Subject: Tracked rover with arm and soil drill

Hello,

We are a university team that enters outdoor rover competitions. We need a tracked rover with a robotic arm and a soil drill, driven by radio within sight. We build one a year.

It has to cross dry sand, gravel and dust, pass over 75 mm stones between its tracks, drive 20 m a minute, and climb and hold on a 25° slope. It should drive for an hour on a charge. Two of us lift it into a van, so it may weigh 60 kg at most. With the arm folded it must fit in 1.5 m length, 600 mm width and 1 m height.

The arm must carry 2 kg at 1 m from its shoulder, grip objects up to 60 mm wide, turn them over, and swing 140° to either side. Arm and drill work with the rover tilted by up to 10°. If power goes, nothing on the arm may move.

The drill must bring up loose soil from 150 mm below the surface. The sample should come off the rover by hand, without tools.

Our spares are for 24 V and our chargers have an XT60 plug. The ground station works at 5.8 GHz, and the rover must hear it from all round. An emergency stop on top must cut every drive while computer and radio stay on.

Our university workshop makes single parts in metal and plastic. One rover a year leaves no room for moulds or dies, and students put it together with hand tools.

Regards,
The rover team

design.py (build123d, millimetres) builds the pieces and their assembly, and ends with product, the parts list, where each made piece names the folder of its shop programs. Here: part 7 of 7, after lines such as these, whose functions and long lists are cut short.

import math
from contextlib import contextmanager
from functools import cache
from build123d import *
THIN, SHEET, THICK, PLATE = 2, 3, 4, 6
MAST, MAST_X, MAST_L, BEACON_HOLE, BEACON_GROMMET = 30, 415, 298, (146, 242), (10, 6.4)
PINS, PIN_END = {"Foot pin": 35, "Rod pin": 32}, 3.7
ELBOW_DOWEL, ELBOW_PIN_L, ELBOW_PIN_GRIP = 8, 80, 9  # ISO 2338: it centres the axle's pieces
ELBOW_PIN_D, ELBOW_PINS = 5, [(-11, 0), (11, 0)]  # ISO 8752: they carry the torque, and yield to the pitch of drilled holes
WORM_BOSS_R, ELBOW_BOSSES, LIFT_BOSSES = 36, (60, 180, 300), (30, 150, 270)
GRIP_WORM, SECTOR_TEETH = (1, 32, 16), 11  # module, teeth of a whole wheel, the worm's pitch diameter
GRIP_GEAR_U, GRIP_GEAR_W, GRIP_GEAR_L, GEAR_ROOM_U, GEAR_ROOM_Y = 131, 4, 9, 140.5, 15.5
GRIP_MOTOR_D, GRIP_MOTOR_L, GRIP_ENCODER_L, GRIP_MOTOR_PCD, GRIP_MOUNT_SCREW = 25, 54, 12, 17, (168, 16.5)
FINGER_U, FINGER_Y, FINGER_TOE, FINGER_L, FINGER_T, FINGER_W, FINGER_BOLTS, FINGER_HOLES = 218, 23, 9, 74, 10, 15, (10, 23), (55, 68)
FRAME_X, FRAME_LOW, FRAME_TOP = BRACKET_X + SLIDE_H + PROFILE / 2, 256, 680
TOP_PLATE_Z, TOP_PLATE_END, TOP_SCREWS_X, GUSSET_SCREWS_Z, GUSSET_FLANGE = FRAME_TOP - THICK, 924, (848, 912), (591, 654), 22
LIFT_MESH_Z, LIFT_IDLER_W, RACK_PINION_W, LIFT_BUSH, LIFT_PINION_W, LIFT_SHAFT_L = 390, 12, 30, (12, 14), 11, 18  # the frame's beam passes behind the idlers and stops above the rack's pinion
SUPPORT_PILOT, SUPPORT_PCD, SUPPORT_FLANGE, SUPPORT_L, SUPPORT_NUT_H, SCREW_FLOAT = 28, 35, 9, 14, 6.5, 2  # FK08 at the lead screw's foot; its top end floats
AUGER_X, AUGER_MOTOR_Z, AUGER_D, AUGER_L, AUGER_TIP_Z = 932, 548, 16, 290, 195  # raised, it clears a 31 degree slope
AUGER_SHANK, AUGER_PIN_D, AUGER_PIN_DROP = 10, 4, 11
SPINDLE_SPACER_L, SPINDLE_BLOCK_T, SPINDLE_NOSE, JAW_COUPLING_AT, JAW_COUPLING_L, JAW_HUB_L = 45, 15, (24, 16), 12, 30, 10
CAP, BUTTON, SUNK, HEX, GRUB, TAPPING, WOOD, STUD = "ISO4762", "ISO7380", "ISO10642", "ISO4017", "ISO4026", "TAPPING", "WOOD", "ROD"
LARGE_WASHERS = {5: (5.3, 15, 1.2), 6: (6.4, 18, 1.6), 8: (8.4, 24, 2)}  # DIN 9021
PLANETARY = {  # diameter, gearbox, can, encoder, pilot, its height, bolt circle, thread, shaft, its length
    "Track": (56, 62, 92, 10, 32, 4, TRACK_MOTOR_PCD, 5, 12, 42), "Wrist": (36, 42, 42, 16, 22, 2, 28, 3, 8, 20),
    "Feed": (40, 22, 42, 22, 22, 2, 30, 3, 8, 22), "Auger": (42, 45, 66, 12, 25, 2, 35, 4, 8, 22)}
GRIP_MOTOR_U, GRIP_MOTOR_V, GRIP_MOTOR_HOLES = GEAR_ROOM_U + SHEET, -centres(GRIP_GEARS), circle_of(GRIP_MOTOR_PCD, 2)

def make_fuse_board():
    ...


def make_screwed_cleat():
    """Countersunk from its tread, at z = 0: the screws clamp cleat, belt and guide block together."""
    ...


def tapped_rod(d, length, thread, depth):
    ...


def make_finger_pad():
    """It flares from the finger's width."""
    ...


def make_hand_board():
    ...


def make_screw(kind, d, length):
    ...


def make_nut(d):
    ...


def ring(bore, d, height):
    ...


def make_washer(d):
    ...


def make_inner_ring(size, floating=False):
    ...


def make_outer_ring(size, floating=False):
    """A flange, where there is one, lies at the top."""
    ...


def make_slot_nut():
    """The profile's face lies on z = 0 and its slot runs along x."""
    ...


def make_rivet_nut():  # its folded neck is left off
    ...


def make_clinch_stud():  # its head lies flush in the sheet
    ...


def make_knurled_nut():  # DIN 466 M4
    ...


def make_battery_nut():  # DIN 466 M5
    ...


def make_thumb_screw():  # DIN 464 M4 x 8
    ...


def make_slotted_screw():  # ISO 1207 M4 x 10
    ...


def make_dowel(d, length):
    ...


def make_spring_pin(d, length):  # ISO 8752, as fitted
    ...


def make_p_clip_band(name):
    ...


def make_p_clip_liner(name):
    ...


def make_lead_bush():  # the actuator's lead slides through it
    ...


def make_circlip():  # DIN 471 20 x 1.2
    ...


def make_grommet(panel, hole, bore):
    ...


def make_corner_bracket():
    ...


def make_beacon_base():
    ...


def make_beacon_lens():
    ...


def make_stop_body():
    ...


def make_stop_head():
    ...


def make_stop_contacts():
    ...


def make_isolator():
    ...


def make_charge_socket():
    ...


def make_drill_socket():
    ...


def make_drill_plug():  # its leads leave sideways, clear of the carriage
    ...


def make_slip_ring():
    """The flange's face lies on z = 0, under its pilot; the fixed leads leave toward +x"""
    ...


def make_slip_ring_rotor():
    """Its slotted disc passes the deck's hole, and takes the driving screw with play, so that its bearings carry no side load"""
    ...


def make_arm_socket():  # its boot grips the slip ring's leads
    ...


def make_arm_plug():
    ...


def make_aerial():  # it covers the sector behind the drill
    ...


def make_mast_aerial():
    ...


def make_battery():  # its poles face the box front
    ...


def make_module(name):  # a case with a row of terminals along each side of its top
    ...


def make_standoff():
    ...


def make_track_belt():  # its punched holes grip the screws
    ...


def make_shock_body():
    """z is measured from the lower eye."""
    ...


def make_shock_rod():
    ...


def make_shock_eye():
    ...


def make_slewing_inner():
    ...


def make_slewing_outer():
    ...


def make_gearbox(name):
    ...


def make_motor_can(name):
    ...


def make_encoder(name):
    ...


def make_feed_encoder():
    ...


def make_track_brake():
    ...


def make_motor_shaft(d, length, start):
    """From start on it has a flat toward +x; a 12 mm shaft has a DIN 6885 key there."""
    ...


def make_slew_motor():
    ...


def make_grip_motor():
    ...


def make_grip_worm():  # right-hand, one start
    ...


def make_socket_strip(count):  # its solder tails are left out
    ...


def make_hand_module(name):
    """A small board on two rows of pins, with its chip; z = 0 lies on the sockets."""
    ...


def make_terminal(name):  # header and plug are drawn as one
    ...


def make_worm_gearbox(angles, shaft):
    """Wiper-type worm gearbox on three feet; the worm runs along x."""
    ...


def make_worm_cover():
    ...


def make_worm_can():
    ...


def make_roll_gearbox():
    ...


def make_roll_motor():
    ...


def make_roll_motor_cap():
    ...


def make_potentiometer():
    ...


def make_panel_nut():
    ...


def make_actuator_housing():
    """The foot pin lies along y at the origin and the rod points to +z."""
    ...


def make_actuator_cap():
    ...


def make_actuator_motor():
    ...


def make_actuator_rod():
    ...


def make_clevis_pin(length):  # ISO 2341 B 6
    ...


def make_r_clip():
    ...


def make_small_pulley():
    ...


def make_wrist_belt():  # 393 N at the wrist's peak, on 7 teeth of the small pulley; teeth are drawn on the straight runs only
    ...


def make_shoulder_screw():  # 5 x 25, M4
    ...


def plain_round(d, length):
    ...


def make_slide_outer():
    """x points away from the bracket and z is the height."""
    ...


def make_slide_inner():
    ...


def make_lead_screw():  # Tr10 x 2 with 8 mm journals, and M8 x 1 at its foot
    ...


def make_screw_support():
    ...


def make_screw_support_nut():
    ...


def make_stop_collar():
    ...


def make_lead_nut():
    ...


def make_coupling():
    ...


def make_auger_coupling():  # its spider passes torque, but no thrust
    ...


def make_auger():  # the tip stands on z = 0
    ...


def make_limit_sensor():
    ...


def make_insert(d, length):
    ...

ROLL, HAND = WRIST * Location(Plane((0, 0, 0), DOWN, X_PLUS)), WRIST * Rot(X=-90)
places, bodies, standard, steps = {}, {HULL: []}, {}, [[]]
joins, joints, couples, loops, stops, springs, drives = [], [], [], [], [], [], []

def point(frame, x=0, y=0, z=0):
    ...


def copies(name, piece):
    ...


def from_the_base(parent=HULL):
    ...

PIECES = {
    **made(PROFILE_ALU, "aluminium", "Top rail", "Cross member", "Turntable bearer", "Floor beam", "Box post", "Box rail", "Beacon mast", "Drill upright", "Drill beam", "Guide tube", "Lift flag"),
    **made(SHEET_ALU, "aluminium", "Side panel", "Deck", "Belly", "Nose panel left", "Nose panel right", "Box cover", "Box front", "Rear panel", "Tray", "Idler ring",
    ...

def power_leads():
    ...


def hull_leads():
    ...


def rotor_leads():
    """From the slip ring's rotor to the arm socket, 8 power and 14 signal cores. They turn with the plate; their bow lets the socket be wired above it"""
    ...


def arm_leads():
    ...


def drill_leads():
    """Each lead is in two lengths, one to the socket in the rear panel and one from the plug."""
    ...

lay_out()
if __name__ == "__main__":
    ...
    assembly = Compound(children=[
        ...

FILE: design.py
        *copies("Screwed cleat", make_screwed_cleat()),  # Screwed cleat
        *copies("Finger pad", make_finger_pad()),  # Finger pad
        *copies("Hand board", make_hand_board()),  # Hand board
        *copies("Fuse board", make_fuse_board()),  # Fuse board
        *copies("Bearing 626 outer", make_outer_ring("626")),  # Bearing 626 outer
        *copies("Bearing 626 inner", make_inner_ring("626")),  # Bearing 626 inner
        *copies("Bearing 6001 outer", make_outer_ring("6001")),  # Bearing 6001 outer
        *copies("Bearing 6001 inner", make_inner_ring("6001")),  # Bearing 6001 inner
        *copies("Bearing 6804 outer", make_outer_ring("6804")),  # Bearing 6804 outer
        *copies("Bearing 6804 inner", make_inner_ring("6804")),  # Bearing 6804 inner
        *copies("Bearing F688 outer", make_outer_ring("F688", floating=True)),  # Bearing F688 outer
        *copies("Bearing F688 inner", make_inner_ring("F688", floating=True)),  # Bearing F688 inner
        *copies("Bearing F6904 outer", make_outer_ring("F6904")),  # Bearing F6904 outer
        *copies("Bearing F6904 inner", make_inner_ring("F6904")),  # Bearing F6904 inner
        *copies("Bearing F608 outer", make_outer_ring("F608")),  # Bearing F608 outer
        *copies("Bearing F608 inner", make_inner_ring("F608")),  # Bearing F608 inner
        *copies("Bearing F6900 outer", make_outer_ring("F6900")),  # Bearing F6900 outer
        *copies("Bearing F6900 inner", make_inner_ring("F6900")),  # Bearing F6900 inner
        *copies("Bearing F6804 outer", make_outer_ring("F6804")),  # Bearing F6804 outer
        *copies("Bearing F6804 inner", make_inner_ring("F6804")),  # Bearing F6804 inner
        *copies("Bearing F6806 outer", make_outer_ring("F6806")),  # Bearing F6806 outer
        *copies("Bearing F6806 inner", make_inner_ring("F6806")),  # Bearing F6806 inner
        *copies("Bearing F686 outer", make_outer_ring("F686")),  # Bearing F686 outer
        *copies("Bearing F686 inner", make_inner_ring("F686")),  # Bearing F686 inner
        *copies("Computer", make_module("Computer")),  # Computer
        *copies("Inertial sensor", make_module("Inertial sensor")),  # Inertial sensor
        *copies("Radio", make_module("Radio")),  # Radio
        *copies("Converter", make_module("Converter")),  # Converter
        *copies("Motor driver", make_module("Motor driver")),  # Motor driver
        *copies("Track driver", make_module("Track driver")),  # Track driver
        *copies("Contactor", make_module("Contactor")),  # Contactor
        *copies("Main fuse", make_module("Main fuse")),  # Main fuse
        *copies("Coil fuse", make_module("Coil fuse")),  # Coil fuse
        *copies("Track gearbox", make_gearbox("Track")),  # Track gearbox
        *copies("Track motor", make_motor_can("Track")),  # Track motor
        *copies("Track encoder", make_encoder("Track")),  # Track encoder
        *copies("Track motor shaft", make_motor_shaft(*PLANETARY["Track"][8:], 6)),  # Track motor shaft
        *copies("Track brake", make_track_brake()),  # Track brake
        *copies("Wrist gearbox", make_gearbox("Wrist")),  # Wrist gearbox
        *copies("Wrist motor", make_motor_can("Wrist")),  # Wrist motor
        *copies("Wrist encoder", make_encoder("Wrist")),  # Wrist encoder
        *copies("Wrist motor shaft", make_motor_shaft(*PLANETARY["Wrist"][8:], 3)),  # Wrist motor shaft
        *copies("Feed gearbox", make_gearbox("Feed")),  # Feed gearbox
        *copies("Feed motor", make_motor_can("Feed")),  # Feed motor
        *copies("Feed encoder", make_feed_encoder()),  # Feed encoder
        *copies("Feed motor shaft", make_motor_shaft(*PLANETARY["Feed"][8:], 3)),  # Feed motor shaft
        *copies("Auger gearbox", make_gearbox("Auger")),  # Auger gearbox
        *copies("Auger motor", make_motor_can("Auger")),  # Auger motor
        *copies("Auger encoder", make_encoder("Auger")),  # Auger encoder
        *copies("Auger motor shaft", make_motor_shaft(*PLANETARY["Auger"][8:], 3)),  # Auger motor shaft
        *copies("Elbow gearbox", make_worm_gearbox(ELBOW_BOSSES, 12)),  # Elbow gearbox
        *copies("Elbow gearbox cover", make_worm_cover()),  # Elbow gearbox cover
        *copies("Elbow motor", make_worm_can()),  # Elbow motor
        *copies("Elbow motor shaft", make_motor_shaft(12, 24, 3)),  # Elbow motor shaft
        *copies("Lift gearbox", make_worm_gearbox(LIFT_BOSSES, 12)),  # Lift gearbox
        *copies("Lift gearbox cover", make_worm_cover()),  # Lift gearbox cover
        *copies("Lift motor", make_worm_can()),  # Lift motor
        *copies("Lift motor shaft", make_motor_shaft(12, LIFT_SHAFT_L, 1)),  # Lift motor shaft
        *copies("Slew motor", make_slew_motor()),  # Slew motor
        *copies("Slew motor shaft", make_motor_shaft(8, 32, 6)),  # Slew motor shaft
        *copies("Grip motor", make_grip_motor()),  # Grip motor
        *copies("Grip motor shaft", make_motor_shaft(4, GRIP_MOTOR_U - GRIP_GEAR_U, 3)),  # Grip motor shaft
        *copies("Grip encoder", plain_round(GRIP_MOTOR_D, GRIP_ENCODER_L)),  # Grip encoder
        *copies("Grip worm", make_grip_worm()),  # Grip worm
        *copies("Roll gearbox", make_roll_gearbox()),  # Roll gearbox
        *copies("Roll motor", make_roll_motor()),  # Roll motor
        *copies("Roll motor cap", make_roll_motor_cap()),  # Roll motor cap
        *copies("Roll motor shaft", make_motor_shaft(6, 21, 7)),  # Roll motor shaft
        *copies("Actuator housing", make_actuator_housing()),  # Actuator housing
        *copies("Actuator cap", make_actuator_cap()),  # Actuator cap
        *copies("Actuator motor", make_actuator_motor()),  # Actuator motor
        *copies("Actuator rod", make_actuator_rod()),  # Actuator rod
        *copies("Potentiometer", make_potentiometer()),  # Potentiometer
        *copies("Potentiometer shaft", make_motor_shaft(6, 27, 11)),  # Potentiometer shaft
        *copies("Panel nut", make_panel_nut()),  # Panel nut
        *copies("Slewing inner", make_slewing_inner()),  # Slewing inner
        *copies("Slewing outer", make_slewing_outer()),  # Slewing outer
        *copies("Shock body", make_shock_body()),  # Shock body
        *copies("Shock rod", make_shock_rod()),  # Shock rod
        *copies("Shock eye", make_shock_eye()),  # Shock eye
        *copies("Track belt", make_track_belt()),  # Track belt
        *copies("Wrist belt", make_wrist_belt()),  # Wrist belt
        *copies("Small pulley", make_small_pulley()),  # Small pulley
        *copies("Slide outer", make_slide_outer()),  # Slide outer
        *copies("Slide inner", make_slide_inner()),  # Slide inner
        *copies("Lead screw", make_lead_screw()),  # Lead screw
        *copies("Lead nut", make_lead_nut()),  # Lead nut
        *copies("Guide rod", tapped_rod(10, TOP_PLATE_Z - FRAME_LOW, 5, 14)),  # Guide rod
        *copies("Linear bush", ring(10.06, 19, 29)),  # Linear bush
        *copies("Coupling", make_coupling()),  # Coupling
        *copies("Auger coupling", make_auger_coupling()),  # Auger coupling
        *copies("Auger", make_auger()),  # Auger
        *copies("Limit sensor", make_limit_sensor()),  # Limit sensor
        *copies("Stop collar", make_stop_collar()),  # Stop collar
        *copies("Cable liner", ring(10, 11.95, 56)),  # Cable liner
        *copies("Sensor terminal", make_terminal("sensor")),  # Sensor terminal
        *copies("Supply terminal", make_terminal("supply")),  # Supply terminal
        *copies("Socket strip 15", make_socket_strip(15)),  # Socket strip 15
        *copies("Socket strip 8", make_socket_strip(8)),  # Socket strip 8
        *copies("Driver module", make_hand_module("Driver module")),  # Driver module
        *copies("Bus module", make_hand_module("Bus module")),  # Bus module
        *copies("Controller module", make_hand_module("Controller module")),  # Controller module
        *copies("Stop body", make_stop_body()),  # Stop body
        *copies("Stop head", make_stop_head()),  # Stop head
        *copies("Stop nut", ring(22, 29, 6)),  # Stop nut
        *copies("Stop contacts", make_stop_contacts()),  # Stop contacts
        *copies("Beacon base", make_beacon_base()),  # Beacon base
        *copies("Beacon lens", make_beacon_lens()),  # Beacon lens
        *copies("Isolator", make_isolator()),  # Isolator
        *copies("Battery", make_battery()),  # Battery
        *copies("Corner bracket", make_corner_bracket()),  # Corner bracket
        *copies("Slot nut", make_slot_nut()),  # Slot nut
        *copies("Rivet nut", make_rivet_nut()),  # Rivet nut
        *copies("Standoff", make_standoff()),  # Standoff
        *copies("Shoulder screw", make_shoulder_screw()),  # Shoulder screw
        *copies("Circlip", make_circlip()),  # Circlip
        *copies("Shaft seal", ring(22, 30, 4)),  # Shaft seal
        *copies("Rod pin", make_clevis_pin(PINS["Rod pin"])),  # Rod pin
        *copies("Foot pin", make_clevis_pin(PINS["Foot pin"])),  # Foot pin
        *copies("R-clip", make_r_clip()),  # R-clip
        *copies("Slip ring", make_slip_ring()),  # Slip ring
        *copies("Slip ring rotor", make_slip_ring_rotor()),  # Slip ring rotor
        *copies("Drill socket", make_drill_socket()),  # Drill socket
        *copies("Drill plug", make_drill_plug()),  # Drill plug
        *copies("Lead bush", make_lead_bush()),  # Lead bush
        *copies("P-clip band", make_p_clip_band("P-clip")),  # P-clip band
        *copies("P-clip liner", make_p_clip_liner("P-clip")),  # P-clip liner
        *copies("Loom clip band", make_p_clip_band("Loom clip")),  # Loom clip band
        *copies("Loom clip liner", make_p_clip_liner("Loom clip")),  # Loom clip liner
        *copies("Arm socket", make_arm_socket()),  # Arm socket
        *copies("Arm plug", make_arm_plug()),  # Arm plug
        *copies("Mast aerial", make_mast_aerial()),  # Mast aerial
        *copies("Battery nut", make_battery_nut()),  # Battery nut
        *copies("Screw support", make_screw_support()),  # Screw support
        *copies("Screw support nut", make_screw_support_nut()),  # Screw support nut
        *copies("Screw support rings", ring(8, 12, SUPPORT_L + SUPPORT_FLANGE)),  # Screw support rings
        *copies("Lift bush", ring(*LIFT_BUSH, LIFT_IDLER_W)),  # Lift bush
        *copies("Pinion bush", ring(*LIFT_BUSH, RACK_PINION_W)),  # Pinion bush
        *copies("Large washer M5", ring(*LARGE_WASHERS[5])),  # Large washer M5
        *copies("Large washer M6", ring(*LARGE_WASHERS[6])),  # Large washer M6
        *copies("Large washer M8", ring(*LARGE_WASHERS[8])),  # Large washer M8
        *copies("Thumb screw", make_thumb_screw()),  # Thumb screw
        *copies("Slotted screw", make_slotted_screw()),  # Slotted screw
        *copies("Beacon grommet", make_grommet(THIN, *BEACON_GROMMET)),  # Beacon grommet
        *copies("Charge socket", make_charge_socket()),  # Charge socket
        *copies("Aerial", make_aerial()),  # Aerial
        *copies("Insert M3", make_insert(3, 4)),  # Insert M3
        *copies("Insert M4", make_insert(4, 6)),  # Insert M4
        *copies("Clinch stud", make_clinch_stud()),  # Clinch stud
        *copies("Knurled nut", make_knurled_nut()),  # Knurled nut
        *copies("Dowel 8", make_dowel(ELBOW_DOWEL, ELBOW_PIN_L)),  # Dowel 8
        *copies("Elbow pin", make_spring_pin(ELBOW_PIN_D, ELBOW_PIN_L)),  # Elbow pin
        *copies("Auger pin", make_spring_pin(AUGER_PIN_D, SPINDLE_NOSE[0])),  # Auger pin
        *copies("Button screw M3x12", make_screw(BUTTON, 3, 12)),  # Button screw M3x12
        *copies("Button screw M3x6", make_screw(BUTTON, 3, 6)),  # Button screw M3x6
        *copies("Button screw M3x8", make_screw(BUTTON, 3, 8)),  # Button screw M3x8
        *copies("Button screw M4x10", make_screw(BUTTON, 4, 10)),  # Button screw M4x10
        *copies("Button screw M4x25", make_screw(BUTTON, 4, 25)),  # Button screw M4x25
        *copies("Button screw M4x30", make_screw(BUTTON, 4, 30)),  # Button screw M4x30
        *copies("Button screw M4x8", make_screw(BUTTON, 4, 8)),  # Button screw M4x8
        *copies("Button screw M5x12", make_screw(BUTTON, 5, 12)),  # Button screw M5x12
        *copies("Button screw M5x10", make_screw(BUTTON, 5, 10)),  # Button screw M5x10
        *copies("Button screw M5x20", make_screw(BUTTON, 5, 20)),  # Button screw M5x20
        *copies("Button screw M5x30", make_screw(BUTTON, 5, 30)),  # Button screw M5x30
        *copies("Button screw M5x16", make_screw(BUTTON, 5, 16)),  # Button screw M5x16
        *copies("Button screw M5x25", make_screw(BUTTON, 5, 25)),  # Button screw M5x25
        *copies("Button screw M5x35", make_screw(BUTTON, 5, 35)),  # Button screw M5x35
        *copies("Button screw M5x8", make_screw(BUTTON, 5, 8)),  # Button screw M5x8
        *copies("Button screw M6x12", make_screw(BUTTON, 6, 12)),  # Button screw M6x12
        *copies("Button screw M6x45", make_screw(BUTTON, 6, 45)),  # Button screw M6x45
        *copies("Button screw M6x16", make_screw(BUTTON, 6, 16)),  # Button screw M6x16
        *copies("Button screw M8x16", make_screw(BUTTON, 8, 16)),  # Button screw M8x16
        *copies("Cap screw M2x12", make_screw(CAP, 2, 12)),  # Cap screw M2x12
        *copies("Cap screw M2x16", make_screw(CAP, 2, 16)),  # Cap screw M2x16
        *copies("Cap screw M3x12", make_screw(CAP, 3, 12)),  # Cap screw M3x12
        *copies("Cap screw M3x16", make_screw(CAP, 3, 16)),  # Cap screw M3x16
        *copies("Cap screw M3x20", make_screw(CAP, 3, 20)),  # Cap screw M3x20
        *copies("Cap screw M4x10", make_screw(CAP, 4, 10)),  # Cap screw M4x10
        *copies("Cap screw M4x12", make_screw(CAP, 4, 12)),  # Cap screw M4x12
        *copies("Cap screw M4x14", make_screw(CAP, 4, 14)),  # Cap screw M4x14
        *copies("Cap screw M4x30", make_screw(CAP, 4, 30)),  # Cap screw M4x30
        *copies("Cap screw M4x40", make_screw(CAP, 4, 40)),  # Cap screw M4x40
        *copies("Cap screw M4x45", make_screw(CAP, 4, 45)),  # Cap screw M4x45
        *copies("Cap screw M4x55", make_screw(CAP, 4, 55)),  # Cap screw M4x55
        *copies("Cap screw M4x60", make_screw(CAP, 4, 60)),  # Cap screw M4x60
        *copies("Cap screw M5x10", make_screw(CAP, 5, 10)),  # Cap screw M5x10
        *copies("Cap screw M5x100", make_screw(CAP, 5, 100)),  # Cap screw M5x100
        *copies("Cap screw M5x110", make_screw(CAP, 5, 110)),  # Cap screw M5x110
        *copies("Cap screw M5x16", make_screw(CAP, 5, 16)),  # Cap screw M5x16
        *copies("Cap screw M5x30", make_screw(CAP, 5, 30)),  # Cap screw M5x30
        *copies("Cap screw M5x35", make_screw(CAP, 5, 35)),  # Cap screw M5x35
        *copies("Cap screw M5x40", make_screw(CAP, 5, 40)),  # Cap screw M5x40
        *copies("Cap screw M5x45", make_screw(CAP, 5, 45)),  # Cap screw M5x45
        *copies("Cap screw M5x65", make_screw(CAP, 5, 65)),  # Cap screw M5x65
        *copies("Cap screw M5x70", make_screw(CAP, 5, 70)),  # Cap screw M5x70
        *copies("Cap screw M5x80", make_screw(CAP, 5, 80)),  # Cap screw M5x80
        *copies("Cap screw M5x8", make_screw(CAP, 5, 8)),  # Cap screw M5x8
        *copies("Cap screw M6x16", make_screw(CAP, 6, 16)),  # Cap screw M6x16
        *copies("Cap screw M6x50", make_screw(CAP, 6, 50)),  # Cap screw M6x50
        *copies("Countersunk screw M5x20", make_screw(SUNK, 5, 20)),  # Countersunk screw M5x20
        *copies("Countersunk screw M5x25", make_screw(SUNK, 5, 25)),  # Countersunk screw M5x25
        *copies("Countersunk screw M5x45", make_screw(SUNK, 5, 45)),  # Countersunk screw M5x45
        *copies("Countersunk screw M4x16", make_screw(SUNK, 4, 16)),  # Countersunk screw M4x16
        *copies("Hex bolt M10x65", make_screw(HEX, 10, 65)),  # Hex bolt M10x65
        *copies("Hex bolt M5x25", make_screw(HEX, 5, 25)),  # Hex bolt M5x25
        *copies("Hex bolt M5x70", make_screw(HEX, 5, 70)),  # Hex bolt M5x70
        *copies("Hex bolt M6x65", make_screw(HEX, 6, 65)),  # Hex bolt M6x65
        *copies("Lock nut M10", make_nut(10)),  # Lock nut M10
        *copies("Lock nut M3", make_nut(3)),  # Lock nut M3
        *copies("Lock nut M4", make_nut(4)),  # Lock nut M4
        *copies("Lock nut M5", make_nut(5)),  # Lock nut M5
        *copies("Lock nut M6", make_nut(6)),  # Lock nut M6
        *copies("Set screw M3x3", make_screw(GRUB, 3, 3)),  # Set screw M3x3
        *copies("Set screw M3x4", make_screw(GRUB, 3, 4)),  # Set screw M3x4
        *copies("Set screw M3x5", make_screw(GRUB, 3, 5)),  # Set screw M3x5
        *copies("Set screw M3x6", make_screw(GRUB, 3, 6)),  # Set screw M3x6
        *copies("Set screw M4x10", make_screw(GRUB, 4, 10)),  # Set screw M4x10
        *copies("Set screw M4x6", make_screw(GRUB, 4, 6)),  # Set screw M4x6
        *copies("Stud M5x180", make_screw(STUD, 5, 180)),  # Stud M5x180
        *copies("Stud M5x30", make_screw(STUD, 5, 30)),  # Stud M5x30
        *copies("Tapping screw 2.9x13", make_screw(TAPPING, 2.9, 13)),  # Tapping screw 2.9x13
        *copies("Tapping screw 2.9x25", make_screw(TAPPING, 2.9, 25)),  # Tapping screw 2.9x25
        *copies("Tapping screw 2.9x9.5", make_screw(TAPPING, 2.9, 9.5)),  # Tapping screw 2.9x9.5
        *copies("Tapping screw 3x16", make_screw(WOOD, 3, 16)),  # Tapping screw 3x16
        *copies("Washer M10", make_washer(10)),  # Washer M10
        *copies("Washer M3", make_washer(3)),  # Washer M3
        *copies("Washer M4", make_washer(4)),  # Washer M4
        *copies("Washer M5", make_washer(5)),  # Washer M5
        *copies("Washer M6", make_washer(6)),  # Washer M6
    ])

    product = {
        "name": "Tracked rover with robotic arm and soil drill",
        "yearly": 1,
        "pieces": {**PIECES, **standard},
        "bodies": bodies,
        "joins": joins,
        "joints": from_the_base(),
        "stops": stops,
        "loops": loops,
        "couples": couples,
        "springs": springs,
        "drives": drives,
        "tools": [{"on": "Finger-1", "at": point(HAND, FINGER_U + FINGER_L - 20), "payload_kg": 2}],
        "digs": ["Auger-1"],
        # 25.6 V, 40 A: two 12.8 V 20 Ah batteries in series, main fuse, isolator. The charge socket lies between fuse and isolator.
        # Every lead ahead of a branch fuse has 4 mm2 or more. A sheathed lead with several cores is drawn as one cable
        # Stop circuit: isolator, 2 A coil fuse, stop button, the contactor's coil (grey).
        # Drive rail, 25.6 V: behind the contactor. It feeds every motor: the track driver (2 x 14 A peak) and the fuse board,
        #   whose four 7.5 A branches feed the motor drivers and whose 2 A branch feeds the hand board. Without it all three brakes close.
        # 12 V 5 A and 5 V 5 A: converter ahead of the contactor; 5 V for computer and inertial sensor, 12 V for the radio.
        # Track driver: both track motors (black), their brakes (brown) and their encoders (grey).
        # Motor driver 1: slew motor (black) and its potentiometer (white); actuator with its potentiometer (grey).
        # Motor driver 2: elbow motor (black), wrist motor (red, black) and its brake (brown, blue), and their potentiometers (white).
        # Motor driver 3: roll motor (red, black) and its encoder (black); lift motor with its encoder (black) and its limit sensors (grey); beacon (black).
        # Motor driver 4: feed and auger motors with their encoders (black); the feed's limit sensors (grey).
        # The drill's leads part at the 37-pole plug in the rear panel.
        # The arm's 22 cores reach the slip ring in four sheathed cables, and go on from its rotor to the 25-pole plug on the turntable.
        #   Its 10 A circuits take the elbow, wrist and roll motors and the hand board's rail; its 2 A circuits the wrist's brake, the sensors and RS-485.
        # Radio: one coaxial lead to the aerial on the mast, and one to the aerial on the rear panel.
        # Hand board: drive rail (red, black) and RS-485 from the computer (green, yellow); grip motor (white, red) at the rail's 24 V
        #   through its driver, and its encoder (yellow, green, blue, black); the roll's potentiometer (black). The board's own regulator feeds its controller at 12 V.
        # CAN (yellow) runs from the computer through the five drivers.
        "cables": power_leads() + hull_leads() + arm_leads() + drill_leads() + rotor_leads(),
        "order": steps[0],
        "show": [{"move": {"left track": 360, "right track": 360}, "seconds": 1.5},
                 {"move": {"shoulder": 35, "elbow": -45, "wrist": -25, "grip": 70 * GRIP_WORM[1]}, "seconds": 1.5},
                 {"move": {"shoulder": 52, "elbow": -50, "wrist": -25, "hand": 90}, "seconds": 1},
                 {"move": {"grip": 20 * GRIP_WORM[1]}, "seconds": 0.5},
                 {"move": {"turntable": 70, "shoulder": 15, "elbow": -75, "wrist": 20, "hand": -90}, "seconds": 1.5},
                 {"move": {"lift": AUGER_TIP_Z, "feed": 120, "spindle": 1080}, "seconds": 1.5},
                 {"move": {"turntable": 0, "shoulder": 0, "elbow": 0, "wrist": 0, "hand": 0, "grip": 0, "lift": 0, "feed": 0}, "seconds": 1.5}],
        "spec": {"grams": 44000, "volts": 24},
    }
